We supply crews who fit solar arrays on shingled houses. They need a roof junction box with flashing, in which the array's wiring is joined to the house's cables and taken indoors without a leak.

1. Volume: 100,000 a year, complete with cable fittings and joining hardware.
2. Roof: asphalt shingles on a wooden deck, pitch 2:12 to 12:12. Runoff from uphill must pass the box, and condensation inside must drain out.
3. Space under the array: at most 95 mm above the shingles when closed, 320 mm across the slope and 370 mm along it, with the cable fittings on.
4. Mass: at most 1 kg with its fittings.
5. Environment: outdoor enclosure Type 3R, -35 to +75 °C, sun.
6. Electrical: one 240 V, 60 Hz branch of 16 A behind a 20 A breaker, with up to 5 kA of fault current. It must not feed a fire, and live parts must need a tool to reach.
7. Wires: from the array, one round 9 mm cable with two 12 AWG cores, and a bare 6 AWG earth wire of 4.1 mm. From the house, two flat cables of 13.4 x 6.2 mm, each with two 10 AWG cores and a bare earth. Some houses have only one.
8. Earths: join three, with one spare way, for wires of 1.6 to 5.9 mm.
9. Entries: crews use 3/4 trade size fittings (28 mm hole, 26.7 mm thread) and a 44 mm hole saw for the roof. They choose on site where cables enter: the floor or any of three walls.
10. Pull on the cables, from the fittings standard: 156 N at the array's entry, 267 N at the house's.
11. Service: opening the box must leave no small parts loose on the slope. Every live core needs enough spare length to remake its joint once.
12. Making and fitting: the maker is a plastics moulder whose largest press is 350 t. One person fits the box with hand tools and a drill.

**Design reasoning**

**What the roof and the wiring ask**

Water is the main load. It runs down from uphill, creeps under the flashing and condenses inside. The mechanical loads are small: 156 N and 267 N on the cables, and the torque on the earth terminals, for which I take 4 N m. The wiring needs two live joints of three cores each and one earth joint of three wires.

**Parting the runoff**

1. *Box and flashing are one moulding.* A separate sheet under a box would leave a joint about 690 mm long round the foot of the walls, part of it facing the runoff. One piece has no such joint.

2. *The box is house-shaped, with a 130 degree peak uphill.* A straight uphill wall would dam water and leaves over 180 mm. With the walls swept back 25 degrees, even a 2:12 roof (9.5 degrees) gives them a fall of 4 degrees. A 90 degree peak would shed better but adds 45 mm. With the same flashing beyond it, the length uses up the whole 370 mm, and the mould needs about 361 t, more than the press has.

3. *The flashing is 280 x 290 mm and 2.4 mm thick.* It reaches about 50 mm past the side walls and 90 mm past the peak. It lies on one shingle course and the next ones lap over it. Its area of 80,700 mm² at an assumed 38 MPa in the cavity needs 3.07 MN, or 313 t.

4. *A groove underneath guides the sealant.* It runs round the peak and both sides and is open downhill. All four deck screws and the roof hole lie inside it. Water that creeps under meets the bead and follows it down.

**Keeping the inside dry without sealing it**

5. *The lid laps the walls by 14 mm and has no gasket.* A gasket would have to seal some 680 mm of rim, and a closed box would still draw in damp air along the house cables. I let it breathe and drain. Two weep holes of 10.5 x 6 mm stand in the downhill corners, each with a drain 8 mm wide and 4 mm high through the foot of the wall.

6. *Screw holes stand above the water.* The deck screws' rubber washers sit in cups 1.6 mm above the floor. The lid's five washers sit in similar cups on top.

7. *The lid screws are captive.* Each has a thin neck 15 mm long. Lid and washer take 4.2 mm of it, so the screw can rise almost 10.8 mm, and its thread is 10.4 mm long. It leaves its pilot before it reaches the lid, so as drawn, with 0.4 mm to spare, it does not jack the lid up.

**Letting the crew choose the entries**

8. *Walls and floor are moulded blank.* The floor has a smooth drilling zone 99 mm wide, outlined by a groove, with three drill dimples 18.5 mm inside its edge. The clamp's washer reaches 16 mm from its middle and can shift 0.65 mm in the hole, and the groove takes 1.2 mm, 17.85 mm in all. Dimples 5 to 10.5 mm inside the edge would put the washer across the groove, where it can leak. Most of the rest is crosshatched to mark it as not for drilling. Knockouts would fix the positions and add thin spots that could leak.

9. *The array comes in through a gland in the downhill wall,* the wall that no runoff meets. Its axis is 26 mm above the underside, so the 40 mm shoulder clears the shingles by 6 mm. One rubber plug has a hole for the cable and one for the earth wire. A cap bends twelve fingers in to squeeze it.

10. *The house cables go through a clamp in the floor.* A second gland would need a different plug for one flat cable and for two. A strap and saddle take either. The locknut, 37 mm over its lugs, hangs in the 44 mm roof hole.

**Joining the wires**

11. *Live cores meet in two twist-on connectors.* A terminal block would need a fixed place on the floor and would take drilling room. Connectors hang on their own cores. Each has a conical spring of square wire that bites the copper. The insulation ends 7.5 mm inside the skirt, so no bare copper shows.

12. *Earths meet in a bar with four 6.2 mm ports,* raised 15 mm above the underside near the peak. One blind screw holds it, and a rib in a groove below it takes the terminals' torque.

13. *Depth is 69 mm.* The folded cores and their connectors reach about 61 mm above the underside, which leaves some 11 mm below the lid.

**Materials**

- Body and lid: flame-retardant polycarbonate. It is tough in the cold and, unlike a metal box, needs no earthing.
- Gland body and cap: flame-retardant nylon, for fingers that bend. Seal: EPDM.
- Clamp body: zinc. Strap: 1.5 mm steel.
- Ground bar: tinned 6061 aluminium.
- Connectors: flame-retardant polypropylene shells, spring steel coils.

**Making**

- Body: injection moulded with a straight pull. Walls run from 2.6 mm at the rim to 3.8 mm at the foot, with 0.5 degree of draft on each face. Lid bosses are cored from below to avoid thick sections.
- Lid: injection moulded, with a skirt drafted 2 degrees.
- Gland body and cap: moulded with their threads. The body needs two slides, the cap an unscrewing core.
- Seal: compression moulded.
- Clamp body: die cast, then drilled and tapped. Strap: stamped, formed, then pierced, so that forming cannot shift the holes.
- Ground bar: grooved extrusion, sawn, drilled, tapped and tinned.
- Connector shells: moulded. Springs: coiled, zinc plated and baked.
- Bought: screws, locknuts, rubber washers, sealant, wire and cable.

**Fitting it on the roof**

1. The bar and its terminal screws come fitted.
2. Drill the entries. Fit the clamp body on its washer, the locknut from below, and the strap loosely.
3. Saw the roof hole, trim the shingle round the peak and lay a 5 mm bead along the groove.
4. Slide the flashing under the next course and drive the four deck screws.
5. Fit the gland with its washer and locknut, then the seal and a slack cap.
6. Feed in cables and earths. Tighten terminals, strap and cap.
7. Twist on the connectors, fold them in and screw on the lid.

**Check against the brief**

1. Volume: moulds, dies and press tools suit 100,000 a year. That is one body every 5 minutes round the clock, several mould cycles. Met.
2. Runoff and drainage: 4 degrees of fall along the peak's walls at 2:12, and two open drains. Geometry met; leak-tightness to be tested.
3. Space: 72 + 3 + 1.2 + 4 = 80 mm to the lid screws' heads, 82 mm with 2 mm of sealant below. Plan 280 x 327 mm with the gland. Limits 95, 320 and 370 mm. Met.
4. Mass: about 830 g of 1 kg. Met.
5. Type 3R, temperature and sun: to be tested.
6. Electrical: the lid needs a screwdriver, so access is met. Fault, flame and the joints' heating at 16 A in +75 °C air: to be tested.
7. Wires: both array wires and one or two house cables fit their entries. Met for fit; the connectors' grip on only two cores, with a single house cable, is to be tested.
8. Earths: four ports of 6.2 mm. An empty port's screw stops about 1.1 mm above its floor, so a 1.6 mm wire is still pinched. Met.
9. Entries: the middle of the floor, its three drill dimples, the downhill wall and both side walls take a 28 mm hole and its locknut. At the dimples the clamp's washer clears the groove by 0.65 mm, less whatever the drill wanders. Met for fit; that wander is to be measured, and the dimples moved in if it is more.
10. Pulls: to be tested.
11. Service: screws and washers stay on the lid, and every live core has at least 135 mm past its jacket. A new joint costs about 15 mm, and the other 120 mm still reach over the rim, less than 50 mm above. Met.
12. Press: 313 t by estimate, to be confirmed at the first shots. Not shown yet: 350 t allows 42.5 MPa, so the filling pressure must be worked out before the mould is ordered, and the flashing made smaller if it is higher. Fitting needs hand tools and a drill: met.

Weak spots still open:

- The clamp does not seal round the house cables, so house air reaches the box. The weep holes have to drain what condenses; if a damp test shows that they don't, the clamp needs a seal round the cables.
- The clamp's washer has only 2 mm of land round a 28 mm hole, 1.35 mm on one side if it shifts, so that hole must be drilled cleanly. If trial holes leak, flange and washer must grow, and the dimples move in by as much.
- An undone lid screw leaves its pilot only a few tenths of a millimetre before it reaches the lid, so the length of its thread and the depth of the wider hole above the pilot must be held closely. Their tolerances must be added up before release, and the thread shortened if they exceed the gap.
- The connector spring's tail presses hard on its slot in the shell. This needs a torque test.

design.py (build123d, millimetres) builds the pieces and their assembly, and ends with product, the parts list, where each made piece names the folder of its shop programs. Its other words: bodies: what moves as one, the first standing still; joins: how the copies of a body hold; joints: a tree, each at 0 in the pose drawn; after: joints that move first; loose: taken away before the rest moves; flexible: thin and springy; stops: copies that meet at the end of a range; followers: pushed along until they touch; cables: drawn only; order: each copy with the way it comes from, and how far; show: about six seconds of the product at work; stands: false if it is held, hung or bolted down; mounted: what a wall, door or bench holds; along: threaded on before the wire is fixed; in_place: wound, tied or threaded where it sits; limbs: a latch, tab or flap that bends as part of its piece; yearly: how many are made in a year; spec: the ratings, loads, sizes and flows of such a product; turn: leaves its place by turning; harnesses: wires and cables with their ends, holds and runs, cut to length.

FILE: design.py
from math import acos, degrees, radians, tan

from build123d import *


# Body: the underside lies on z = 0, the downhill lid bosses on y = 0
HALF_WIDTH, EAVE_Y, PEAK_SLOPE = 84, 146.5, 25
HEIGHT, FLOOR = 72, 3
RIM_IN, RIM_OUT = 3.2, 5.8  # the rim's edges, from the line through the lid bosses
DRAFT = 0.5  # on both sides of the polished walls
FLASHING_W, FLASHING_L, FLASHING_T = 280, 290, 2.4  # it lies on one shingle course, and the next ones lap over it
FLASHING_FOOT, FLASHING_RADII = -8, (4, 35)  # its downhill edge; its downhill and uphill corners
LID_BOSS_R, LID_BOSS_BLEND, ROOT_R = 5.2, 2.5, 0.8
LID_PILOT_D, LID_PILOT_DEPTH = 4.3, 11.7  # below the lead hole
LID_LEAD_D, LID_LEAD_DEPTH, LID_SINK_D = 5.2, 10.8, 6.8  # room for the whole thread of an undone lid screw
CORE_D, CORE_DEPTH = 7.5, 47  # the lid bosses are cored from below
DECK_HOLES = [(x, y) for y in (53, 128) for x in (-65, 65)]
DECK_BOSS_D, DECK_SEAT, DECK_HOLE_D = 12.5, 4.6, 5.5
DECK_SCREW_D, DECK_SCREW_L = 4.8, 32  # No. 10, into the roof deck
WASHER_D, WASHER_T, WASHER_SET = 9, 1.5, 1.2  # rubber washers, free and squeezed
CUP_D, CUP_DEPTH = 10, 1.8  # the cup keeps a washer from spreading, and stops the screw once it is full
WEEPS, WEEP_SIZE = [(-65.5, 1), (65.5, 1)], (10.5, 6)
DRAIN_W, DRAIN_L, DRAIN_H = 8, 12, 4  # from each weep hole out through the foot of the wall
ZONE_HALF, ZONE_FOOT, ZONE_EAVE, ZONE_R, ZONE_GROOVE = 49.5, 53, 143.5, 9, 0.8
DIMPLES, DIMPLE_D, DIMPLE_DEPTH = [(-31, 82), (31, 82), (0, 71.5)], 5, 1.5  # far enough in for the clamp's washer to clear the groove
HATCH_PITCH, HATCH_DEPTH, SUNK = 6.35, 0.25, 0.4
PADS = [(side * x, y) for x, y in ((70, 142.5), (76, 67.5), (76, 41.5), (30, 10)) for side in (-1, 1)]
PAD_D, PEAK_PAD_Y, PEAK_PAD_D = 12.5, 173, 9
SEALANT_GUIDE = [(12, 8), (74, 40), (74, 141.5), (0, 176)]  # half of a horseshoe that is open downhill
GUIDE_W, GUIDE_DEPTH = 4, 0.5
SEALANT_W, SEALANT_T = 10, 2  # a 5 mm bead, pressed flat into the shingles' grit
ENTRY_D = 28  # 3/4 trade size knockout, for gland and clamp
ROOF_HOLE_D = 44  # 1 3/4 inch hole saw: the clamp's nipple and locknut hang in it
PIPE_D, PIPE_PITCH = 26.7, 1.814  # 3/4-14 NPT for locknuts, formed without its taper

# Ground bar and its pedestal
BAR_Y, BAR_Z = 163, 15
BAR_L, BAR_W, BAR_H, BAR_PITCH = 42.5, 9, 14, 8.2
PORTS = [k * BAR_PITCH for k in (-2, -1, 1, 2)]
PORT_D, PORT_Z = 6.2, 5.7  # takes 14 AWG to stranded 4 AWG
BAR_HOLE_D, BAR_PILOT_D = 4.5, 3.5
BAR_BOSS_D, SPARE_BOSS_X, RIB_T, GUSSET_L = 8.5, 24.5, 1.8, 7
KEY_H, KEY_PLAY = 0.8, 0.2  # the rib stands in a groove under the bar and takes the terminal screws' torque
TERMINAL_D, TERMINAL_PITCH, TERMINAL_L = 6, 1, 10
TERMINAL_BITE = 0.04  # at full torque the point sinks some tenths into the copper
SPARE_GAP = 1.15  # the spare port's screw is run down tight on the port's wall
TAP_DEPTH, TAP_DRILL_DEPTH, TAP_DRILL_POINT = 8.75, 10.3, 1.5  # the tap runs out in the port; the drill only dimples the wire's seat

# Lid
LID_T, SKIRT_T, SKIRT_H, LID_PLAY, LID_HOLE_D = 3, 2.5, 14, 0.5, 4.2
LID_SCREW_D, LID_SCREW_PITCH, LID_SCREW_L, LID_SCREW_NECK, LID_SCREW_RAISED = 4.8, 1.6, 25.4, 15, 15
LID_WASHER_D, LID_WASHER_BORE = 8.5, 3  # tight on the screw's neck
LID_X, LID_Y, LID_LIFT = 260, 180, 110

# Gland, from its shoulder outward
GLAND_X, GLAND_Z = -8.5, 26  # where the installer drills
NIPPLE_L, NIPPLE_BORE, GLAND_BORE = 16, 19.4, 22.4
SHOULDER_AF, SHOULDER_D, SHOULDER_H = 36, 40, 5
CAP_THREAD_D, CAP_PITCH, THREAD_END = 30, 1.5, 20.5
SEAT_D, SEAT_Z, SEAT_RIBS, SEAT_RIB_T = 24.4, 16, 12, 1.5  # the seal stands on a ledge and on ribs in the bore
FINGERS, FINGER_D, FINGER_END, FINGER_GAP, FINGER_BEVEL = 12, 26.4, 32, 1.5, 0.5
CAP_Z, CAP_L, CAP_HEX_L, CAP_AF, CAP_D = 13.5, 22.5, 19, 34, 37
CAP_NOSE_D, CAP_MOUTH_D, CAP_CHAMFER, CAP_DRAFT = 30, 20, 1, 0.75
CAP_TURNS = 1.25  # from touching the fingers to tight
SEAL_L, SEAL_PLAY, SEAL_LEAD = 14.5, 0.2, 0.4  # it ends inside the fingers; its holes are free until these close
SEAL_LIP, SEAL_LIP_L = 0.4, 1.2  # a short lip in each hole wipes the cable and sheds rain
SEAL_CABLE, SEAL_EARTH = (-3, 3), (5, -4.5)
GLAND_WASHER_D, GLAND_WASHER_T, GLAND_WASHER_SET = 35, 3, 2.4  # the locknut lies flat inside, and this takes up the wall's taper
NUT_D, NUT_T, NUT_LUGS, LUG_D, LUG_W = 33.5, 3, 8, 37, 6

# Floor clamp: it stands on the floor with its saddle toward its own +y
CLAMP_Y, CLAMP_TURN = 110, -35
CLAMP_BORE, CLAMP_NIPPLE_L = 21, 10
FLANGE_D, FLANGE_T = 32, 2  # on a rubber washer, which keeps the floor's water out of the roof
SADDLE_D, SADDLE_H = 28, 17
SADDLE_FLAT, BORE_DRAFT = 8.6, 1.2  # the cables lie on a flat in the bore
EAR_Y, EAR_T, EAR_W = 3.5, 4.5, 9  # set back, so that the strap also closes on a single flat cable
SCREW_X, SCREW_Z = 16, 11.5
STRAP_SCREW_D, STRAP_SCREW_PITCH = 4, 0.7
STRAP_TURNS = 11  # of the screws, to draw the strap clear of the bore
STRAP_Y, STRAP_T, STRAP_L, STRAP_H, STRAP_HOLE_D = -6.4, 1.5, 42, 10, 4.5
TROUGH_W, HUMP_ANGLE, HUMP_R, STRAP_BEND_R, STRAP_END_R = 1, 45, 3.5, 2, 4
LIP_DROP, LIP_R = SCREW_Z - FLANGE_T, 1.5
LIP_HALF = [(13, -5.5), (7.5, -11)]  # the lip stiffens the strap and screens the bore behind it

# Twist-on connector, from its mouth to its tip
SHELL_L, SHELL_WALL, SHELL_SKIRT_D, SHELL_SKIRT_L = 31, 1.3, 16, 11
SHELL_NECK_D, SHELL_NECK_Z, SHELL_TIP_D = 13, 12.5, 9
WING_T, WING_OFFSET = 2, 3
WING_EDGE = [(0, 11), (8, 10.8), (9.5, 10.4), (10.5, 9.6), (12, 7.6), (13.5, 6.5), (16, 5.7), (22, 3.8)]  # depth, reach
COIL_WIRE, COIL_PITCH, COIL_Z = 0.9, 1.4, 10  # square wire, wound on edge
COIL_MOUTH, COIL_TAPERS = 6.8, [(1, 0), (1, 1.5), (11, 0.25)]  # turns, and the bore that each takes off
TAIL_R, TAIL_L = 2, 1  # the hook by which the shell turns the spring
COLLAR, SEAT_END_D = 0.25, 6  # the collar strips off its core
CONNECTORS = [((-62, 89.5, 52), (-16, 28, 3), -15), ((75, 39, 48), (-11, -29, 9), -25)]  # mouth, direction, roll

# Wires
ARRAY_EARTH_D, HOUSE_EARTH_D, ARRAY_CORE_D = 4.1, 2.6, 2.05  # 6, 10 and 12 AWG solid
ARRAY_CABLE_D = 9
ARRAY_EARTH_RADII, LEFT_EARTH_RADII, RIGHT_EARTH_RADII = (30, 150, 100, 60), (7, 15, 9, 9, 14, 14), (9, 10, 10, 50, 7)
JACKET_W, JACKET_T, HOUSE_CORE_D, HOUSE_CORE_X = 13.4, 6.2, 4.7, 3.6  # flat 10/2 house cable, its earth between the cores
HOUSE_CABLE_Y = (-0.3, 5.8)  # one on the other in the saddle; the strap's humps dent the jacket by 0.3
JACKET_Z = 23  # the jackets end 6 above the clamp
CORE_TURNS = (270, 90)  # where the array's core lies in each connector; the house's lie a third of a turn to each side
TWIST = [(2.7, 7.5), (1.7, 11), (1.4, 14), (1.3, 17), (1.2, 20.5)]  # radius and depth of a stripped end, every 30 degrees
VOLTS, AMPS = 240, 16  # one microinverter branch, behind a 20 A breaker in the building
TAIL_Z = -26  # the building's wires go on under the roof
PAPER_D = 5.5  # the house cables' kraft paper fillers, as twisted cords
PAPER_Y, PAPER_PATH = (1, 4.5), [(8, 26, 1), (16, 31, 2.5), (38, 38, 3)]

LEAN = tan(radians(DRAFT))
ROOF = Pos(Z=DECK_SCREW_L - DECK_SEAT - WASHER_SET)  # the shingles' face, above the deck screws' points
WALL_ENTRY = Pos(GLAND_X, -RIM_OUT - (HEIGHT - GLAND_Z) * LEAN, GLAND_Z) * Rot(X=90 + DRAFT)  # square to the wall's inner face
FLOOR_ENTRY = Pos(0, CLAMP_Y, FLOOR)
GLAND = ROOF * WALL_ENTRY * Pos(Z=GLAND_WASHER_SET)
GLAND_WALL = RIM_OUT - RIM_IN + 2 * (HEIGHT - GLAND_Z) * LEAN
CLAMP = ROOF * FLOOR_ENTRY * Pos(Z=WASHER_SET) * Rot(Z=CLAMP_TURN)
CAP_CONE = FINGER_END - CAP_Z + FINGER_D / 2 - FINGER_BEVEL  # apex of the 45 degree cone that bears on the fingers
PORT_FLOOR = BAR_Z + PORT_Z - PORT_D / 2
COIL_EDGE = COIL_WIRE / 2 ** 0.5  # from the wire's middle to its edges
COIL_STEPS = [taper / 4 for turns, taper in COIL_TAPERS for _ in range(2 * turns)]
COIL_RADII = [COIL_MOUTH / 2 + COIL_EDGE - sum(COIL_STEPS[:k]) for k in range(len(COIL_STEPS) + 1)]  # at each half turn
COIL_L = len(COIL_STEPS) * COIL_PITCH / 2
TAIL_ANGLE = degrees(acos(TAIL_R / (TAIL_R + COIL_RADII[0])))
BOTTOM = (Align.CENTER, Align.CENTER, Align.MIN)
TOP = (Align.CENTER, Align.CENTER, Align.MAX)


def point(place, x=0, y=0, z=0):
    return (place * Pos(x, y, z)).position


def way(place, x=0, y=0, z=0):
    return point(place, x, y, z) - place.position


def house(half, foot, eave):
    return [(-half, foot), (half, foot), (half, eave), (0, eave + half * tan(radians(PEAK_SLOPE))), (-half, eave)]


def on_roof(*points):
    return [point(ROOF, *p) for p in points]


def through_port(port, d, *ends):
    return on_roof(*[(PORTS[port], y, PORT_FLOOR + d / 2) for y in ends])


def up_clamp(y, top):
    return [point(CLAMP, 0, y, z) for z in (TAIL_Z, top)]


CORNERS = house(HALF_WIDTH, 0, EAVE_Y)
SPLICES = [ROOF * Plane(mouth, Vector(along).cross(Vector(0, 0, 1)), along).location * Rot(Z=roll) for mouth, along, roll in CONNECTORS]
ARRAY_EARTH = [point(GLAND, *SEAL_EARTH, 58), point(GLAND, *SEAL_EARTH, 12), *on_roof((-19, 28, 22), (-28, 80, 27)),
               *through_port(0, ARRAY_EARTH_D, 146, 176)]
LEFT_EARTH = [*up_clamp(HOUSE_CABLE_Y[0], 39), *on_roof((-17, 118, 41), (-61, 99, 28), (-66, 119, 25), (-12, 143, 24)),
              *through_port(1, HOUSE_EARTH_D, 155, 175)]
RIGHT_EARTH = [*up_clamp(HOUSE_CABLE_Y[1], 50), *on_roof((42, 101, 50), (57, 117, 42), (32, 134, 28)),
               *through_port(3, HOUSE_EARTH_D, 155, 177)]


def outline(reach):
    """The box's plan, so far outside the lid bosses."""
    with BuildSketch(mode=Mode.PRIVATE) as plan:
        Polygon(*CORNERS, align=None)
        offset(amount=reach)
    return plan.sketch


def turned(*profile):
    """A solid about z from (radius, z) points."""
    with BuildPart(mode=Mode.PRIVATE) as solid:
        with BuildSketch(Plane.XZ):
            Polygon(*profile, align=None)
        revolve()
    return solid.part


def level_face(builder, z):
    return builder.faces().filter_by(Plane.XY).filter_by_position(Axis.Z, z - 0.01, z + 0.01)[0]


def pilot(d, depth):
    """A drafted blind hole for a thread-forming screw."""
    return turned((0, 0), (d / 2, 0), (d / 2 - depth * LEAN, -depth), (0, -depth))


def washer_cup(foot):
    """A boss whose rim surrounds a rubber washer on z = 0."""
    rim, cup = DECK_BOSS_D / 2, CUP_D / 2
    return turned((0, -foot), (rim + 0.2, -foot), (rim, CUP_DEPTH), (cup + 0.05, CUP_DEPTH), (cup, 0), (0, 0))


def drilling_zone():
    with BuildSketch(mode=Mode.PRIVATE) as zone:
        Polygon(*house(ZONE_HALF, ZONE_FOOT, ZONE_EAVE), align=None)
        fillet(zone.vertices(), ZONE_R)
    return zone.sketch


def smooth_floor():
    """The drilling zone and the ejector pads."""
    with BuildSketch(mode=Mode.PRIVATE) as smooth:
        add(drilling_zone())
        with Locations(PADS):
            Circle(PAD_D / 2)
        with Locations((0, PEAK_PAD_Y)):
            Circle(PEAK_PAD_D / 2)
    return smooth.sketch


def horseshoe(width):
    """The sealant's track round the deck screws and the drilling zone."""
    with BuildSketch(mode=Mode.PRIVATE) as track:
        with BuildLine():
            FilletPolyline(*SEALANT_GUIDE, *[(-x, y) for x, y in SEALANT_GUIDE[-2::-1]], radius=15)
            offset(amount=width / 2)
        make_face()
    return track.sketch


def drains():
    with BuildPart(mode=Mode.PRIVATE) as channels:
        with BuildSketch():
            with Locations(WEEPS):
                Rectangle(DRAIN_W, DRAIN_L, align=(Align.CENTER, Align.MAX))
        extrude(amount=DRAIN_H, taper=3)
    return channels.part


def hatch(angle):
    """V grooves over the part of the floor that must not be drilled."""
    with BuildPart(mode=Mode.PRIVATE) as grooves:
        with BuildSketch(Plane.XZ.rotated((0, 0, angle))):
            with Locations((0, FLOOR - HATCH_DEPTH)), GridLocations(HATCH_PITCH, 0, 55, 1):
                Polygon((0, 0), (1, 1), (-1, 1), align=None)
        extrude(amount=2 * HALF_WIDTH, both=True)
        with BuildSketch():
            add(outline(RIM_IN - 2))
            add(smooth_floor(), mode=Mode.SUBTRACT)
            with Locations(CORNERS + DECK_HOLES):
                Circle(DECK_BOSS_D / 2 + 1, mode=Mode.SUBTRACT)
            with Locations((0, BAR_Y)):
                SlotOverall(2 * (SPARE_BOSS_X + GUSSET_L + 1), BAR_BOSS_D + 1.5, mode=Mode.SUBTRACT)
        add(extrude(amount=FLOOR, mode=Mode.PRIVATE), mode=Mode.INTERSECT)
    return grooves.part


def make_body(drilled=True):
    with BuildPart() as body:
        with BuildSketch() as flashing:
            with Locations((0, FLASHING_FOOT)):
                Rectangle(FLASHING_W, FLASHING_L, align=(Align.CENTER, Align.MIN))
            for end, radius in zip((0, -1), FLASHING_RADII):
                fillet(flashing.vertices().group_by(Axis.Y)[end], radius)
        extrude(amount=FLASHING_T, taper=2)
        extrude(outline(RIM_OUT + HEIGHT * LEAN), HEIGHT, taper=DRAFT)
        fillet(level_face(body, FLASHING_T).inner_wires()[0].edges(), ROOT_R)
        with BuildSketch(Plane.XY.offset(HEIGHT)) as room:
            add(outline(RIM_IN))
            with Locations(CORNERS):
                Circle(LID_BOSS_R, mode=Mode.SUBTRACT)
            fillet(room.vertices(), LID_BOSS_BLEND)
        extrude(amount=FLOOR - HEIGHT, taper=DRAFT, mode=Mode.SUBTRACT)
        fillet(level_face(body, FLOOR).edges(), ROOT_R)
        extrude(Pos(Z=FLOOR) * smooth_floor(), -SUNK, taper=45, mode=Mode.SUBTRACT)
        # The drilling zone is level with the floor; a groove leads water round it
        with BuildSketch(Plane.XY.offset(FLOOR - SUNK)):
            add(drilling_zone())
            offset(amount=-ZONE_GROOVE)
        extrude(amount=SUNK, taper=45)
        # Lid bosses: pilot holes above, cores below
        with Locations([(x, y, HEIGHT) for x, y in CORNERS]):
            Cone(0, LID_SINK_D / 2, LID_SINK_D / 2, align=TOP, mode=Mode.SUBTRACT)
            add(pilot(LID_LEAD_D, LID_LEAD_DEPTH), mode=Mode.SUBTRACT)
            add(Pos(Z=-LID_LEAD_DEPTH) * pilot(LID_PILOT_D, LID_PILOT_DEPTH), mode=Mode.SUBTRACT)
        with BuildSketch():
            with Locations(CORNERS):
                Circle(CORE_D / 2)
        extrude(amount=CORE_DEPTH, taper=DRAFT, mode=Mode.SUBTRACT)
        # Deck screws seat above any water on the floor
        with Locations([(x, y, DECK_SEAT) for x, y in DECK_HOLES]):
            add(washer_cup(DECK_SEAT - FLOOR))
            Hole(DECK_HOLE_D / 2)
        # Pedestal of the ground bar: three bosses on a rib
        with BuildSketch(Plane.XY.offset(FLOOR - SUNK)):
            with Locations((0, BAR_Y)):
                Rectangle(2 * (SPARE_BOSS_X + GUSSET_L), RIB_T + 0.4)
        with BuildSketch(Plane.XY.offset(BAR_Z)):
            with Locations((0, BAR_Y)):
                Rectangle(2 * SPARE_BOSS_X + BAR_BOSS_D + 1, RIB_T)
        loft()
        with Locations([(x, BAR_Y, BAR_Z) for x in (-SPARE_BOSS_X, 0, SPARE_BOSS_X)]):
            Cone(BAR_BOSS_D / 2 + 0.2, BAR_BOSS_D / 2, BAR_Z - FLOOR + SUNK, align=TOP)
            add(pilot(BAR_PILOT_D, BAR_Z - FLOOR), mode=Mode.SUBTRACT)
        with BuildSketch(Plane.XY.offset(BAR_Z)):
            with Locations((0, BAR_Y)):
                Rectangle(BAR_L, RIB_T)
                Rectangle(BAR_HOLE_D + 2, RIB_T, mode=Mode.SUBTRACT)
        extrude(amount=KEY_H, taper=1)
        # Weep holes and drill dimples
        with BuildSketch(Plane.XY.offset(FLOOR + ROOT_R)):
            with Locations(WEEPS):
                RectangleRounded(*WEEP_SIZE, 2)
        extrude(amount=-FLOOR - ROOT_R, taper=2, mode=Mode.SUBTRACT)
        with Locations([(x, y, FLOOR) for x, y in DIMPLES]):
            Cone(DIMPLE_D / 2 - 1, DIMPLE_D / 2, DIMPLE_DEPTH, align=TOP, mode=Mode.SUBTRACT)
        # Sealant guide and drains underneath
        extrude(horseshoe(GUIDE_W), GUIDE_DEPTH, dir=(0, 0, 1), mode=Mode.SUBTRACT)
        add(drains(), mode=Mode.SUBTRACT)
        if drilled:
            with Locations(WALL_ENTRY, FLOOR_ENTRY):
                Cylinder(ENTRY_D / 2, 14, mode=Mode.SUBTRACT)
        for angle in (-45, 45):
            add(hatch(angle), mode=Mode.SUBTRACT)
    return body.part


def make_sealant_bead():
    with BuildPart() as bead:
        extrude(horseshoe(SEALANT_W), SEALANT_T, dir=(0, 0, -1))
        extrude(horseshoe(GUIDE_W), GUIDE_DEPTH, dir=(0, 0, 1))
    return bead.part


def make_lid():
    """It lies on the rim with z = 0; the skirt laps the walls"""
    inside = RIM_OUT + LID_PLAY + SKIRT_H * tan(radians(2))
    with BuildPart() as lid:
        extrude(Pos(Z=-SKIRT_H) * outline(inside + SKIRT_T), SKIRT_H + LID_T, taper=2)
        fillet(lid.edges().group_by(Axis.Z)[-1], LID_T)
        extrude(Pos(Z=-SKIRT_H) * outline(inside), SKIRT_H, taper=2, mode=Mode.SUBTRACT)
        fillet(lid.edges().filter_by_position(Axis.Z, -0.01, 0.01), LID_PLAY)
        with Locations([(x, y, LID_T) for x, y in CORNERS]):
            add(washer_cup(LID_T / 3))
            Hole(LID_HOLE_D / 2)
    return lid.part


def make_ground_bar():
    core = (TERMINAL_D - TERMINAL_PITCH) / 2
    with BuildPart() as bar:
        Box(BAR_L, BAR_W, BAR_H, align=BOTTOM)
        Box(BAR_L, RIB_T + 2 * KEY_PLAY, KEY_H + KEY_PLAY, align=BOTTOM, mode=Mode.SUBTRACT)
        Hole(BAR_HOLE_D / 2)
        with Locations([Pos(x, 0, PORT_Z) * Rot(X=90) for x in PORTS]):
            Hole(PORT_D / 2)
        with Locations([(x, 0, BAR_H) for x in PORTS]):
            add(turned((0, 0), (core, 0), (core, -TAP_DRILL_DEPTH), (0, -TAP_DRILL_DEPTH - TAP_DRILL_POINT)), mode=Mode.SUBTRACT)
            Hole(TERMINAL_D / 2, TAP_DEPTH)
    return bar.part


def make_gland_body():
    bore, seat, finger = GLAND_BORE / 2, SEAT_D / 2, FINGER_D / 2
    with BuildPart() as gland:
        with BuildSketch():
            RegularPolygon(SHOULDER_AF / 2, 6, major_radius=False)
            Circle(SHOULDER_D / 2, mode=Mode.INTERSECT)
        extrude(amount=SHOULDER_H, taper=1)
        add(turned((0, -NIPPLE_L), (PIPE_D / 2 - 1, -NIPPLE_L), (PIPE_D / 2, 1 - NIPPLE_L), (PIPE_D / 2, 0), (CAP_THREAD_D / 2, 0),
                   (CAP_THREAD_D / 2, THREAD_END), (finger + 0.2, THREAD_END), (finger, FINGER_END - FINGER_BEVEL),
                   (finger - FINGER_BEVEL, FINGER_END), (0, FINGER_END)))
        add(turned((0, -NIPPLE_L), (NIPPLE_BORE / 2 + 0.2, -NIPPLE_L), (NIPPLE_BORE / 2, -1), (bore - 0.2, 0.5), (bore, SEAT_Z),
                   (seat - 0.2, SEAT_Z), (seat, FINGER_END), (0, FINGER_END)), mode=Mode.SUBTRACT)
        with BuildSketch(Plane.XY.offset(-1)):
            with PolarLocations(NIPPLE_BORE / 2 + 0.1, SEAT_RIBS):
                Rectangle(2, SEAT_RIB_T, align=(Align.MIN, Align.CENTER))
        extrude(amount=SEAT_Z + 1, taper=DRAFT)
        # Slots between the fingers that the cap's cone bends onto the seal
        with BuildSketch(Plane((0, 0, FINGER_END), z_dir=(0, 0, -1))):
            with PolarLocations(seat, FINGERS):
                Rectangle(5, FINGER_GAP)
        extrude(amount=FINGER_END - THREAD_END, taper=1, mode=Mode.SUBTRACT)
        # Sunk panels in two flats
        with Locations((0, 0, SHOULDER_H / 2)):
            with GridLocations(0, SHOULDER_AF, 1, 2):
                Box(14, 1.6, 3, mode=Mode.SUBTRACT)
    return gland.part


def make_gland_cap():
    thread, mouth, nose, corner = CAP_THREAD_D / 2, CAP_MOUTH_D / 2, CAP_NOSE_D / 2, CAP_D / 2
    with BuildPart() as cap:
        with BuildSketch():
            RegularPolygon(CAP_AF / 2, 6, major_radius=False)
        extrude(amount=CAP_L, taper=CAP_DRAFT)
        add(turned((thread, 0), (corner - 1.5, 0), (corner, CAP_CHAMFER), (corner - 0.3, CAP_HEX_L - 2), (nose + 0.2, CAP_HEX_L), (nose, CAP_L),
                   (mouth + 0.1, CAP_L), (mouth, CAP_CONE - mouth), (thread, CAP_CONE - thread)), mode=Mode.INTERSECT)
        fillet(cap.edges().group_by(Axis.Z)[-1], 1)
    return cap.part


def make_gland_seal():
    """A rubber plug with a hole for the cable and one for the earth wire"""
    lip_top = SEAL_L - SEAL_LEAD
    with BuildPart() as seal:
        Cylinder(SEAT_D / 2, SEAL_L, align=BOTTOM)
        chamfer(seal.edges().filter_by(GeomType.CIRCLE), SEAL_LEAD)
        for place, d in ((SEAL_CABLE, ARRAY_CABLE_D), (SEAL_EARTH, ARRAY_EARTH_D)):
            free, lip = (d + SEAL_PLAY) / 2, d / 2 - SEAL_LIP
            with Locations(place):
                add(turned((0, 0), (free, 0), (free, lip_top - SEAL_LIP_L - SEAL_LEAD), (lip, lip_top - SEAL_LIP_L), (lip, lip_top),
                           (free, SEAL_L), (0, SEAL_L)), mode=Mode.SUBTRACT)
    return seal.part


def rubber_washer(outside, bore, thickness):
    with BuildPart() as washer:
        Cylinder(outside / 2, thickness, align=BOTTOM)
        Hole(bore / 2)
    return washer.part


def make_gland_washer():
    return rubber_washer(GLAND_WASHER_D, PIPE_D, GLAND_WASHER_T)


def make_clamp_washer():
    return rubber_washer(FLANGE_D, PIPE_D, WASHER_T)


def make_deck_washer():
    return rubber_washer(WASHER_D, DECK_SCREW_D, WASHER_T)


def make_lid_washer():
    return rubber_washer(LID_WASHER_D, LID_WASHER_BORE, WASHER_T)


def make_locknut():
    with BuildPart() as nut:
        with BuildSketch() as plan:
            Circle(NUT_D / 2)
            with PolarLocations(LUG_D / 2, NUT_LUGS):
                Rectangle(4, LUG_W, align=(Align.MAX, Align.CENTER))
            fillet(plan.vertices(), 0.9)
        extrude(amount=NUT_T)
        Hole(PIPE_D / 2)
    return nut.part


def clamp_bore(depth):
    bore = turned((0, -depth), (CLAMP_BORE / 2 + (SADDLE_H + depth) * tan(radians(BORE_DRAFT)), -depth), (CLAMP_BORE / 2, SADDLE_H), (0, SADDLE_H))
    return bore.split(Plane((0, SADDLE_FLAT, SADDLE_H), z_dir=(0, -1, -tan(radians(BORE_DRAFT)))))


def make_clamp_body(tapped=True):
    with BuildPart() as clamp:
        with BuildSketch() as saddle:
            Circle(SADDLE_D / 2)
            Rectangle(2 * SCREW_X + EAR_W, 2 * (EAR_Y + EAR_T))
            split(bisect_by=Plane.XZ.offset(-EAR_Y), keep=Keep.BOTTOM)
            fillet(saddle.vertices().filter_by(lambda v: abs(v.X) < SCREW_X), 1)
        extrude(amount=SADDLE_H, taper=1)
        fillet(clamp.edges().group_by(Axis.Z)[-1].filter_by(Axis.Y), EAR_W / 2 - 0.3)
        add(turned((0, -CLAMP_NIPPLE_L), (PIPE_D / 2 - 1, -CLAMP_NIPPLE_L), (PIPE_D / 2, 1 - CLAMP_NIPPLE_L), (PIPE_D / 2, 0),
                   (FLANGE_D / 2, 0), (FLANGE_D / 2 - 0.1, FLANGE_T), (0, FLANGE_T)))
        add(clamp_bore(CLAMP_NIPPLE_L), mode=Mode.SUBTRACT)
        with Locations((0, 0, SADDLE_H)):
            Cone(0, CLAMP_BORE / 2 + 0.5, CLAMP_BORE / 2, align=TOP, mode=Mode.SUBTRACT)
        if tapped:
            with Locations([Pos(x, 0, SCREW_Z) * Rot(X=90) for x in (-SCREW_X, SCREW_X)]):
                Hole(STRAP_SCREW_D / 2)
    return clamp.part


def strap_form(skin):
    """All that lies behind the strap's humps and inside its lip, with so much of the strap's thickness."""
    with BuildPart(mode=Mode.PRIVATE) as form:
        with BuildSketch(Plane.XZ.offset(LIP_DROP - STRAP_T + skin)):
            with BuildLine():
                edge = Line((0, skin), (TROUGH_W / 2, skin))
                for side, share in ((1, 1), (-1, 2), (1, 1)):
                    edge = JernArc(edge @ 1, edge % 1, HUMP_R + side * (STRAP_T / 2 - skin), side * share * HUMP_ANGLE)
                Polyline(edge @ 1, (STRAP_L, skin), (STRAP_L, -STRAP_L), (0, -STRAP_L))
                mirror(about=Plane.YZ)
            make_face()
        extrude(amount=STRAP_L, dir=(0, 1, 0))
        fillet(form.edges().group_by(Axis.Y)[0].filter_by_position(Axis.Z, -1, STRAP_H), STRAP_BEND_R + skin)
    return form.part


def make_clamp_strap():
    """Its back lies on z = 0; two humps rise toward the cables, and the lip is drawn the other way along their whole edge."""
    lip_half = [(LIP_HALF[0][0], STRAP_H), *LIP_HALF]
    with BuildPart() as strap:
        with BuildSketch() as ears:
            RectangleRounded(STRAP_L, STRAP_H, STRAP_END_R)
            Rectangle(2 * LIP_HALF[0][0], LIP_DROP - STRAP_T, align=(Align.CENTER, Align.MAX))
            fillet(ears.vertices().filter_by(lambda v: abs(abs(v.X) - LIP_HALF[0][0]) < 0.01).group_by(Axis.Y)[-1], 1)
        extrude(amount=STRAP_H)
        with BuildSketch(Plane.XZ) as lip:
            Polygon(*lip_half[::-1], *[(-x, z) for x, z in lip_half], align=None)
            fillet(lip.vertices(), LIP_R)
        extrude(amount=LIP_DROP + 1)
        add(strap_form(STRAP_T), mode=Mode.INTERSECT)
        add(strap_form(0), mode=Mode.SUBTRACT)
        with GridLocations(2 * SCREW_X, 0, 2, 1):
            Hole(STRAP_HOLE_D / 2)
    return strap.part


def spring_tail():
    """From the spring's mouth, bent round to point straight outward."""
    with BuildLine(mode=Mode.PRIVATE) as tail:
        hook = JernArc((COIL_RADII[0], 0), (0, -1), TAIL_R, TAIL_ANGLE)
        Line(hook @ 1, hook @ 1 + (hook % 1) * TAIL_L)
    return tail.wire()


def shell_hollow():
    """The skirt's bore, the collar that traps the spring, the seat in which its turns can open, and the slot for its tail"""
    skirt, seat, end = SHELL_SKIRT_D / 2 - SHELL_WALL, COIL_RADII[0] + COIL_EDGE, SHELL_L - SHELL_WALL
    ledge, step = COIL_Z - COLLAR, COIL_Z - 1.5
    with BuildPart(mode=Mode.PRIVATE) as hollow:
        add(turned((0, 0), (skirt + 0.2, 0), (skirt, step), (seat, step), (seat - COLLAR, ledge - 0.5), (seat - COLLAR, ledge), (seat, COIL_Z),
                   (seat - 0.03, COIL_Z + COIL_PITCH), (SEAT_END_D / 2, end), (0, end)))
        with BuildSketch(Plane.XY.offset(step)):
            trace(spring_tail(), 2 * COIL_EDGE + 0.1)
            Circle(skirt, mode=Mode.INTERSECT)
        extrude(amount=COIL_Z + COIL_EDGE - step)
    return hollow.part


def make_connector_shell():
    skirt, neck, tip = SHELL_SKIRT_D / 2, SHELL_NECK_D / 2, SHELL_TIP_D / 2
    with BuildPart() as shell:
        add(turned((0, 0), (skirt, 0), (skirt - 0.3, SHELL_SKIRT_L), (neck, SHELL_NECK_Z), (tip, SHELL_L), (0, SHELL_L)))
        fillet(shell.edges().filter_by(GeomType.CIRCLE).sort_by(Axis.Z)[1:], 1)
        for side in (-1, 1):
            for z, reach in WING_EDGE:
                with BuildSketch(Plane.XY.offset(z)):
                    with Locations((side * reach / 2, side * WING_OFFSET)):
                        RectangleRounded(reach, WING_T - 2 * z * tan(radians(1)), 0.5)
            loft(ruled=True)
        add(shell_hollow(), mode=Mode.SUBTRACT)
        add(Pos(Z=SHELL_L) * turned((0.9, 0), (1.1, -0.2), (tip - 1.5, -0.2), (tip - 1.3, 0)), mode=Mode.SUBTRACT)
        # The rib that pushes the spring's small end, so that the turns open as they go on
        with Locations((COIL_RADII[-1] - COIL_EDGE, 0.05, COIL_Z + COIL_L - COIL_WIRE / 2)):
            Box(2, 1.5, 2.2, align=Align.MIN)
    return shell.part


def make_connector_spring():
    """A conical coil whose inner edge cuts a thread on the stripped ends"""
    with BuildPart() as spring:
        with BuildLine() as coil:
            add(spring_tail())
            for k, step in enumerate(COIL_STEPS):
                half_turn = Helix(COIL_PITCH, COIL_PITCH / 2, COIL_RADII[k] - step / 2, center=(step / 2, 0, 0), mode=Mode.PRIVATE)
                add(Pos(Z=k * COIL_PITCH / 2) * Rot(Z=180 * k) * half_turn)
        with BuildSketch(Plane(spring_tail() @ 1, (0, 0, 1), spring_tail() % 1)):
            RegularPolygon(COIL_EDGE, 4)
        sweep(is_frenet=True)
    return spring.part


def bent_wire(points, d, radii):
    with BuildPart() as wire:
        with BuildLine():
            path = FilletPolyline(*[p - points[0] for p in points], radius=radii)
        with BuildSketch(Plane(path @ 0, z_dir=path % 0)):
            Circle(d / 2)
        sweep()
    return wire.part


def make_array_earth_wire():
    return bent_wire(ARRAY_EARTH, ARRAY_EARTH_D, ARRAY_EARTH_RADII)


def make_left_earth_wire():
    return bent_wire(LEFT_EARTH, HOUSE_EARTH_D, LEFT_EARTH_RADII)


def make_right_earth_wire():
    return bent_wire(RIGHT_EARTH, HOUSE_EARTH_D, RIGHT_EARTH_RADII)


def make_cable_jacket():
    with BuildPart() as jacket:
        with BuildSketch():
            SlotOverall(JACKET_W, JACKET_T)
            Circle(HOUSE_EARTH_D / 2, mode=Mode.SUBTRACT)
            with GridLocations(2 * HOUSE_CORE_X, 0, 2, 1):
                Circle(HOUSE_CORE_D / 2, mode=Mode.SUBTRACT)
        extrude(amount=JACKET_Z - TAIL_Z)
    return jacket.part


def make_terminal_screw():
    """Its point lies on z = 0."""
    with BuildPart() as screw:
        Cylinder(TERMINAL_D / 2, TERMINAL_L, align=BOTTOM)
        chamfer(screw.edges().sort_by(Axis.Z)[0], 1.2)
        chamfer(screw.edges().sort_by(Axis.Z)[-1], 0.4)
        with Locations((0, 0, TERMINAL_L)):
            Box(TERMINAL_D, 1, 1.8, align=TOP, mode=Mode.SUBTRACT)
    return screw.part


def pan_screw(d, length, head_d, head_h, pointed=True, neck=0):
    tip, taper = (0.1 * d, 0.8 * d) if pointed else (0.4 * d, 0.1 * d)
    shank = [(d / 2, -neck), (0.35 * d, 0.5 - neck), (0.35 * d, 0)] if neck else [(d / 2, 0)]
    with BuildPart() as screw:
        add(turned((0, -length), (tip, -length), (d / 2, taper - length), *shank, (head_d / 2, 0), (head_d / 2, head_h), (0, head_h)))
        fillet(screw.edges().sort_by(Axis.Z)[-1], 0.65 * head_h)
        for plane in (Plane.XZ, Plane.YZ):
            with BuildSketch(plane):
                Polygon((-0.55 * d, head_h), (-0.15 * d, 0.3 * head_h), (0.15 * d, 0.3 * head_h), (0.55 * d, head_h), align=None)
            extrude(amount=0.12 * d, both=True, mode=Mode.SUBTRACT)
    return screw.part


def make_deck_screw():
    return pan_screw(DECK_SCREW_D, DECK_SCREW_L, 9.1, 4)


def make_lid_screw():
    """Captive: its neck slides in the lid until the thread is clear of the boss"""
    return pan_screw(LID_SCREW_D, LID_SCREW_L, 9.1, 4, pointed=False, neck=LID_SCREW_NECK)


def make_bar_screw():
    return pan_screw(4.2, 25, 8, 3.5)


def make_strap_screw():
    return pan_screw(STRAP_SCREW_D, 25, 8, 3.1, pointed=False)

LID = Pos(LID_X, LID_Y, SKIRT_H) * Rot(Z=180)
STRAP_SCREWS = [CLAMP * Pos(x, STRAP_Y, SCREW_Z) * Rot(X=90) for x in (-SCREW_X, SCREW_X)]
TERMINALS = [ROOF * Pos(x, BAR_Y, PORT_FLOOR + gap - TERMINAL_BITE) * Rot(Z=turn)
             for x, gap, turn in zip(PORTS, (ARRAY_EARTH_D, HOUSE_EARTH_D, SPARE_GAP, HOUSE_EARTH_D), (-50, -80, 50, -70))]

if __name__ == "__main__":
    locknut, shell, spring = make_locknut(), make_connector_shell(), make_connector_spring()
    deck_washer, deck_screw, lid_washer, lid_screw = make_deck_washer(), make_deck_screw(), make_lid_washer(), make_lid_screw()
    terminal_screw, strap_screw, jacket = make_terminal_screw(), make_strap_screw(), make_cable_jacket()
    assembly = Compound(children=[
        ROOF * make_body(),  # Body-1
        ROOF * make_sealant_bead(),  # Sealant bead-1
        *[ROOF * Pos(x, y, DECK_SEAT) * deck_washer for x, y in DECK_HOLES],  # Deck washer
        *[ROOF * Pos(x, y, DECK_SEAT + WASHER_SET) * Rot(Z=25) * deck_screw for x, y in DECK_HOLES],  # Deck screw
        ROOF * Pos(0, BAR_Y, BAR_Z) * make_ground_bar(),  # Ground bar-1
        ROOF * Pos(0, BAR_Y, BAR_Z + BAR_H) * Rot(Z=35) * make_bar_screw(),  # Bar screw-1
        *[place * terminal_screw for place in TERMINALS],  # Terminal screw
        GLAND * Pos(Z=-GLAND_WASHER_T) * make_gland_washer(),  # Gland washer-1
        GLAND * make_gland_body(),  # Gland body-1
        GLAND * Pos(Z=-GLAND_WASHER_SET - GLAND_WALL - NUT_T) * locknut,  # Locknut-1
        GLAND * Pos(Z=SEAT_Z) * make_gland_seal(),  # Gland seal-1
        GLAND * Pos(Z=CAP_Z) * Rot(Z=42) * make_gland_cap(),  # Gland cap-1
        CLAMP * Pos(Z=-WASHER_SET) * make_clamp_washer(),  # Clamp washer-1
        CLAMP * make_clamp_body(),  # Clamp body-1
        CLAMP * Pos(Z=-WASHER_SET - FLOOR - NUT_T) * locknut,  # Locknut-2
        CLAMP * Pos(0, STRAP_Y, SCREW_Z) * Rot(90, 180, 0) * make_clamp_strap(),  # Clamp strap-1
        *[place * strap_screw for place in STRAP_SCREWS],  # Strap screw
        Pos(ARRAY_EARTH[0]) * make_array_earth_wire(),  # Array earth wire-1
        Pos(LEFT_EARTH[0]) * make_left_earth_wire(),  # Left earth wire-1
        Pos(RIGHT_EARTH[0]) * make_right_earth_wire(),  # Right earth wire-1
        *[CLAMP * Pos(0, y, TAIL_Z) * jacket for y in HOUSE_CABLE_Y],  # Cable jacket
        *[place * shell for place in SPLICES],  # Connector shell
        *[place * Pos(Z=COIL_Z) * spring for place in SPLICES],  # Connector spring
        LID * make_lid(),  # Lid-1
        *[LID * Pos(x, y, LID_T + LID_SCREW_RAISED - WASHER_T) * lid_washer for x, y in CORNERS],  # Lid washer
        *[LID * Pos(x, y, LID_T + LID_SCREW_RAISED) * lid_screw for x, y in CORNERS],  # Lid screw
    ])


def copies(name, count):
    return [f"{name}-{k + 1}" for k in range(count)]


def screw_joint(name, at, axis, pitch, turns, tighter=0):
    return {"name": name, "type": "screw", "on": "box", "moves": name, "at": at, "axis": axis, "pitch": pitch,
            "range": [-360 * tighter, 360 * turns], "comes_out": True}


def finger_limb(k):
    """One of the gland's fingers: the cap's cone bends it in onto the seal."""
    step, seat, outside = 360 / FINGERS, SEAT_D / 2 - 0.3, FINGER_D / 2 + 0.3
    turn = Rot(Z=(k + 0.5) * step)
    corners = [point(turn * Rot(Z=side * 0.42 * step), r) for side in (-1, 0, 1) for r in (seat, outside)]
    box = [[end(p.X for p in corners), end(p.Y for p in corners), z] for end, z in ((min, THREAD_END + 0.1), (max, FINGER_END + 1))]
    return {"name": f"finger {k + 1}", "of": "Gland body-1", "box": box, "range": [0, 10],
            "at": point(GLAND * turn, (seat + outside) / 2, 0, THREAD_END), "axis": way(GLAND * turn, y=-1)}


def core_end(pin, third):
    """Where a core's insulation ends in its connector."""
    place = SPLICES[pin - 1] * Rot(Z=CORE_TURNS[pin - 1] + 120 * third)
    return {"on": f"Connector spring-{pin}", "drawn": f"Connector shell-{pin}", "by": "spring", "fitted_in_place": True,
            "at": point(place, TWIST[0][0], 0, TWIST[0][1]), "out": way(place, z=-1)}


def stripped_end(place, d):
    """The bare end of a core, twisted with two others inside a connector's spring"""
    turns = [place * Rot(Z=-30 * k) for k in range(len(TWIST))]
    return {"d": d, "finish": "copper", "through": [["box", point(at, r, 0, z), way(at, 0, -0.2, 1)] for at, (r, z) in zip(turns, TWIST)]}


def array_cable(outside, strip, run, cores):
    """From outside through the gland; each core is (length, way to its connector)."""
    ends, runs, wires, jacketed = {"outside": {"by": "open", **outside}, "strip": {"by": "strip", **strip}}, [run], [], []
    for (pin, net, colour), (length, lead) in zip(LINES, cores):
        ends[colour] = core_end(pin, 0)
        runs.append({"via": ["strip", length, *on_roof(*lead), colour], "dressed": True})
        wires.append([net, f"strip.{pin}", f"{colour}.1", f"AWG12 {colour} 600 V", AMPS])
        jacketed.append([net, str(pin), str(pin), colour, AMPS])
    return {"name": "Array cable", "after": "Array earth wire-1", "ends": ends, "runs": runs, "wires": wires,
            "holds": {"grip": {"by": "Gland seal-1", "at": point(GLAND, *SEAL_CABLE, SEAT_Z + SEAL_L / 2), "along": OUT * -1}},
            "cables": [{"kind": "2x3.3 cable", "d": ARRAY_CABLE_D, "from": "outside", "to": "strip", "cores": jacketed}]}


def house_cores(k, cores):
    """The live cores of a house cable, from under the roof through its jacket; each is (length past the jacket, way to its connector)."""
    for (pin, net, colour), x, (length, lead) in zip(LINES, (-HOUSE_CORE_X, HOUSE_CORE_X), cores):
        tail, grip = [point(CLAMP, x, HOUSE_CABLE_Y[k], z) for z in (TAIL_Z, SCREW_Z)]
        yield {"name": f"House cable {k + 1} {colour}", "after": "Array earth wire-1",
               "ends": {"outside": {"by": "open", "at": tail, "out": UP}, colour: core_end(pin, k + 1)},
               "holds": {"grip": {"by": f"Cable jacket-{k + 1}", "at": grip, "along": UP}},
               "runs": [{"via": ["outside", SCREW_Z - TAIL_Z, "grip", JACKET_Z - SCREW_Z + length, *on_roof(*lead), colour], "dressed": True}],
               "wires": [[net, "outside.1", f"{colour}.1", f"AWG10 {colour} 600 V", AMPS]]}


UP, DOWN, OUT, BACK = (0, 0, 1), (0, 0, -1), way(GLAND, z=1), way(CLAMP, y=-1)
LINES = [(1, "L2", "red"), (2, "L1", "black")]
STRAP_OPEN = STRAP_TURNS * STRAP_SCREW_PITCH
STRAP_SLACK = {f"strap screw-{k}": 360 * STRAP_TURNS for k in (1, 2)}
SLACK = {"cap": 1080, "strap": STRAP_OPEN, **STRAP_SLACK, **dict.fromkeys(copies("terminal screw", 4), 1080)}
LID_ON = {"lid.slide": ROOF.position.Z + HEIGHT - SKIRT_H, "lid.turn": 180}
LID_SCREW_HOME = 360 * (LID_SCREW_RAISED - WASHER_SET) / LID_SCREW_PITCH
EPDM = {"material": "rubber EPDM", "finish": "black rubber"}
COPPER = {"material": "copper ETP", "finish": "copper"}
HOUSE_CABLE = "NM-B 10/2 cable with earth"
product = {
    "name": "Rooftop PV junction box with flashing",
    "yearly": 100000,
    "pieces": {
        "Body": {"folder": "body", "material": "PC V0", "finish": "#2b3646 plastic"},
        "Lid": {"folder": "lid", "material": "PC V0", "finish": "#2b3646 plastic"},
        "Ground bar": {"folder": "ground_bar", "material": "aluminium 6061-T6", "finish": "tin"},
        "Gland body": {"folder": "gland_body", "material": "PA6 V0", "finish": "black plastic", "threads": [
            {"male": True, "d": PIPE_D, "pitch": PIPE_PITCH, "from": [0, 0, 0], "to": [0, 0, -NIPPLE_L]},
            {"male": True, "d": CAP_THREAD_D, "pitch": CAP_PITCH, "from": [0, 0, SHOULDER_H], "to": [0, 0, THREAD_END]}]},
        "Gland cap": {"folder": "gland_cap", "material": "PA6 V0", "finish": "black plastic", "threads": [
            {"male": False, "d": CAP_THREAD_D, "pitch": CAP_PITCH, "from": [0, 0, 0], "to": [0, 0, 14]}]},
        "Gland seal": {"folder": "gland_seal", **EPDM},
        "Gland washer": {"bought": "sealing washer, 3/4 trade size, 35 x 3", **EPDM, "grams": 1.4},
        "Clamp washer": {"bought": "sealing washer, 3/4 trade size, 32 x 1.5", **EPDM, "grams": 0.4},
        "Deck washer": {"bought": "sealing washer 4.8 x 9 x 1.5", **EPDM, "grams": 0.1},
        "Lid washer": {"bought": "sealing washer 3 x 8.5 x 1.5", **EPDM, "grams": 0.1},
        "Locknut": {"bought": "conduit locknut, 3/4 trade size", "material": "steel", "finish": "zinc steel", "grams": 9, "threads": [
            {"male": False, "d": PIPE_D, "pitch": PIPE_PITCH, "from": [0, 0, 0], "to": [0, 0, NUT_T]}]},
        "Clamp body": {"folder": "clamp_body", "material": "zinc", "finish": "zinc", "threads": [
            {"male": True, "d": PIPE_D, "pitch": PIPE_PITCH, "from": [0, 0, 0], "to": [0, 0, -CLAMP_NIPPLE_L]}]},
        "Clamp strap": {"folder": "clamp_strap", "material": "steel DC01", "finish": "zinc steel"},
        "Connector shell": {"folder": "connector_shell", "material": "PP V0", "finish": "#ee3345 plastic"},
        "Connector spring": {"folder": "connector_spring", "material": "spring steel", "finish": "zinc steel"},
        "Array earth wire": {"bought": "bare solid copper wire, 6 AWG", **COPPER, "grams": 29},
        "Left earth wire": {"bought": HOUSE_CABLE, **COPPER, "grams": 11},
        "Right earth wire": {"bought": HOUSE_CABLE, **COPPER, "grams": 10},
        "Cable jacket": {"bought": HOUSE_CABLE, "material": "PVC", "finish": "#8a5228 plastic", "flexible": True, "grams": 2},
        "Sealant bead": {"bought": "polyurethane roofing sealant", "material": "polyurethane", "finish": "grey rubber", "grams": 13},
        "Deck screw": {"bought": "TAPPING 4.8x32", "material": "stainless steel 304", "finish": "stainless steel"},
        "Lid screw": {"bought": "captive thread-forming screw 4.8 x 25.4", "material": "stainless steel 304", "finish": "stainless steel", "grams": 3,
                      "threads": [{"male": True, "d": LID_SCREW_D, "pitch": -LID_SCREW_PITCH, "from": [0, 0, -LID_SCREW_NECK], "to": [0, 0, -LID_SCREW_L]}]},
        "Bar screw": {"bought": "TAPPING 4.2x25", "finish": "zinc steel"},
        "Strap screw": {"bought": "ISO7045 M4x25", "finish": "zinc steel"},
        "Terminal screw": {"bought": "slotted set screw ISO 4766 M6x10", "material": "steel", "finish": "zinc steel", "grams": 1.7, "threads": [
            {"male": True, "d": TERMINAL_D, "pitch": TERMINAL_PITCH, "from": [0, 0, TERMINAL_L], "to": [0, 0, 1.2]}]},
    },
    "bodies": {"box": ["Body-1"], "cap": ["Gland cap-1"], "strap": ["Clamp strap-1"], "lid": ["Lid-1"],
               **{copy.lower(): [copy] for copy in copies("Terminal screw", 4) + copies("Strap screw", 2)},
               **{f"lid screw-{k}": [f"Lid screw-{k}", f"Lid washer-{k}"] for k in range(1, 6)}},
    # The bead also bonds to the shingles, and each connector hangs on the wires that its spring bites
    "joins": [["Sealant bead-1", "Body-1", "glue"], *[[f"Connector spring-{k}", f"Connector shell-{k}", "snap"] for k in (1, 2)],
              *[[f"Lid washer-{k}", f"Lid screw-{k}", "press"] for k in range(1, 6)]],
    "joints": [
        screw_joint("cap", point(GLAND, z=CAP_Z), OUT, CAP_PITCH, 6, tighter=CAP_TURNS),
        # These screws stop on the wires and cables as fitted; on thinner ones they and the strap go further in
        *[screw_joint(f"terminal screw-{k}", place.position, UP, TERMINAL_PITCH, 11) for k, place in enumerate(TERMINALS, 1)],
        *[screw_joint(f"strap screw-{k}", place.position, BACK, STRAP_SCREW_PITCH, 24) for k, place in enumerate(STRAP_SCREWS, 1)],
        # A finger pushes the strap open; the heads of its two screws draw it shut and keep it there
        {"name": "strap", "type": "slide", "on": "box", "moves": "strap", "at": point(CLAMP, 0, STRAP_Y, SCREW_Z), "axis": BACK,
         "range": [0, STRAP_OPEN], "after": STRAP_SLACK},
        # The lid has no pivot: a hand lifts it and sets it on the rim
        {"name": "lid", "type": "turn-slide", "on": "box", "moves": "lid", "at": (LID_X / 2, LID_Y / 2, 0), "axis": UP,
         "range": {"slide": [0, LID_LIFT], "turn": [0, 180]}, "loose": True, "after": {"lid.slide": LID_LIFT}},
        # Parked in the lid at 0; driven home, each screw leaves the lid's thread and forms its own in a boss of the body
        *[{"name": name, "type": "screw", "on": "lid", "moves": name, "at": point(LID, x, y), "axis": DOWN, "pitch": LID_SCREW_PITCH,
           "range": [0, LID_SCREW_HOME], "after": LID_ON} for name, (x, y) in zip(copies("lid screw", 5), CORNERS)]],
    "stops": [{"joint": f"terminal screw-{k}", "at": 0, "between": [f"Terminal screw-{k}", seat]}
              for k, seat in enumerate(("Array earth wire-1", "Left earth wire-1", "Ground bar-1", "Right earth wire-1"), 1)],
    "limbs": [finger_limb(k) for k in range(FINGERS)],
    "followers": [{"joint": f"finger {k + 1}", "between": [f"finger {k + 1}", "Gland cap-1"], "toward": -1} for k in range(FINGERS)],
    "order": [
        {"put": ["Body-1"]},
        {"put": ["Ground bar-1"], "from": UP, "travel": 70},
        {"put": ["Bar screw-1"], "from": UP, "travel": 70},
        {"put": copies("Terminal screw", 4), "from": UP, "travel": 60},
        {"put": ["Clamp washer-1"], "from": UP, "travel": 80},
        {"put": ["Clamp body-1"], "from": UP, "travel": 90},
        {"put": ["Locknut-2"], "from": DOWN, "travel": 20},
        {"put": ["Clamp strap-1"], "path": [way(CLAMP, y=-3), (0, 0, 70)]},
        {"put": copies("Strap screw", 2), "path": [way(CLAMP, y=-27), (0, 0, 70)]},
        # The box goes on over the roof hole with its flashing under the next shingles; the deck screws press the bead flat
        {"put": ["Sealant bead-1"], "in_place": "poured"},
        {"put": copies("Deck washer", 4), "from": UP, "travel": 70},
        {"put": copies("Deck screw", 4), "from": UP, "travel": 100},
        {"put": ["Gland washer-1"], "from": OUT, "travel": 20},
        {"put": ["Gland body-1"], "from": OUT, "travel": 30},
        {"put": ["Locknut-1"], "path": [OUT * -15, (0, 0, 70)]},
        {"put": ["Gland seal-1"], "from": OUT, "travel": 50},
        {"put": ["Gland cap-1"], "from": OUT, "travel": 50},
        # Cap, strap and terminal screws stay slack while the cables are fed in straight and bent by hand
        {"put": ["Cable jacket-1", "Left earth wire-1"], "in_place": "threaded"},
        {"put": ["Cable jacket-2", "Right earth wire-1"], "in_place": "threaded"},
        {"put": ["Array earth wire-1"], "in_place": "threaded"},
        # Each connector is twisted onto its cores above the box, then folded down into it
        *[step for k, place in enumerate(SPLICES, 1) for step in (
            {"group": f"connector {k}", "steps": [{"put": [f"Connector shell-{k}"]},
                                                  {"put": [f"Connector spring-{k}"], "from": way(place, z=-1), "travel": 35}]},
            {"put": [f"@connector {k}"], "path": [way(place, z=8), (0, 0, 40)]})],
        {"put": ["Lid-1"], "from": UP, "travel": 20},
        *[step for k in range(1, 6) for step in (
            {"group": f"sealing screw {k}", "steps": [{"put": [f"Lid screw-{k}"]}, {"put": [f"Lid washer-{k}"], "from": DOWN, "travel": 30}]},
            {"put": [f"@sealing screw {k}"], "from": UP, "travel": 20})],
    ],
    "cables": [
        *[{"d": PAPER_D, "finish": "#b98a5a paper", "through": [["box", point(CLAMP, x, y, z), way(CLAMP, run, 0, 1)] for x, z, run in PAPER_PATH]}
          for y in PAPER_Y],
        *[stripped_end(place * Rot(Z=turn + 120 * third), d)
          for place, turn in zip(SPLICES, CORE_TURNS) for third, d in enumerate((ARRAY_CORE_D, HOUSE_EARTH_D, HOUSE_EARTH_D))]],
    # With the 15 inside its connector, each core is free for 150 or more past its jacket
    "harnesses": [
        array_cable({"at": point(ROOF, -23, -68, 28), "out": (0.5, 0.87, 0)}, {"at": point(ROOF, -4, 58, 25), "along": (0, 1, 0)},
                    ["outside", 39, "grip", 90, point(ROOF, -7, 12, 29), "strip"],
                    [(139, [(-4, 75, 22), (-4, 85, 26), (-4, 88, 34), (-5, 84, 42), (-8, 75, 45), (-17, 62, 46), (-30, 58, 47), (-47, 69, 48)]),
                     (155, [(1, 70, 23), (17, 82, 19), (33, 89, 18), (55, 96, 20), (70, 91, 26), (77, 78, 32), (79, 58, 38)])]),
        *house_cores(0, [(135, [(-4, 107, 37), (-2, 99, 44), (-1, 89, 49), (-5, 76, 50), (-17, 62, 51), (-28, 59, 52), (-39, 63, 52), (-48, 73, 52)]),
                         (137, [(5, 108, 37), (11, 107, 45), (20, 104, 47), (30, 100, 46), (43, 95, 42), (58, 90, 41), (71, 79, 43), (77, 62, 43)])]),
        *house_cores(1, [(153, [(0, 116, 42), (-1, 110, 51), (0, 101, 54), (1, 90, 54), (-3, 75, 54), (-13, 61, 54), (-27, 55, 54), (-40, 58, 54), (-52, 68, 53)]),
                         (156, [(7, 113, 36), (13, 113, 44), (22, 113, 46), (32, 112, 43), (50, 109, 35), (66, 101, 33), (78, 87, 36), (83, 70, 39), (83, 54, 42)])])],
    "show": [{"move": SLACK, "seconds": 1.2}, {"move": {**dict.fromkeys(SLACK, 0), "cap": -360 * CAP_TURNS}, "seconds": 1.8},
             {"move": {"lid.slide": LID_LIFT}, "seconds": 0.8}, {"move": {"lid.turn": 180}, "seconds": 1.4},
             {"move": LID_ON, "seconds": 0.8}, {"move": dict.fromkeys(copies("lid screw", 5), LID_SCREW_HOME), "seconds": 1.2}],
    # The enclosure is Type 3R, of which IP 24 is the nearest; the pulls on gland and clamp act through their cables
    "spec": {"volts": VOLTS, "amps": AMPS, "hz": 60, "ka": 5, "watts_lost": 1, "ip": 24, "grams": 830,
             "mates": [["Gland body-1", "3/4 NPT"], ["Clamp body-1", "3/4 NPT"], ["Body-1", "3/4 trade size knockout"],
                       ["Locknut-2", f"roof hole {ROOF_HOLE_D}"]],
             "loads": [{"on": "Gland body-1", "newtons": 156, "way": OUT}, {"on": "Clamp body-1", "newtons": 267, "way": DOWN},
                       {"on": "Clamp strap-1", "newtons": 267, "way": BACK}, {"joint": "terminal screw-1", "newton_metres": 4}]},
    "stands": False,
    "mounted": ["Body-1", *copies("Deck screw", 4)],
}
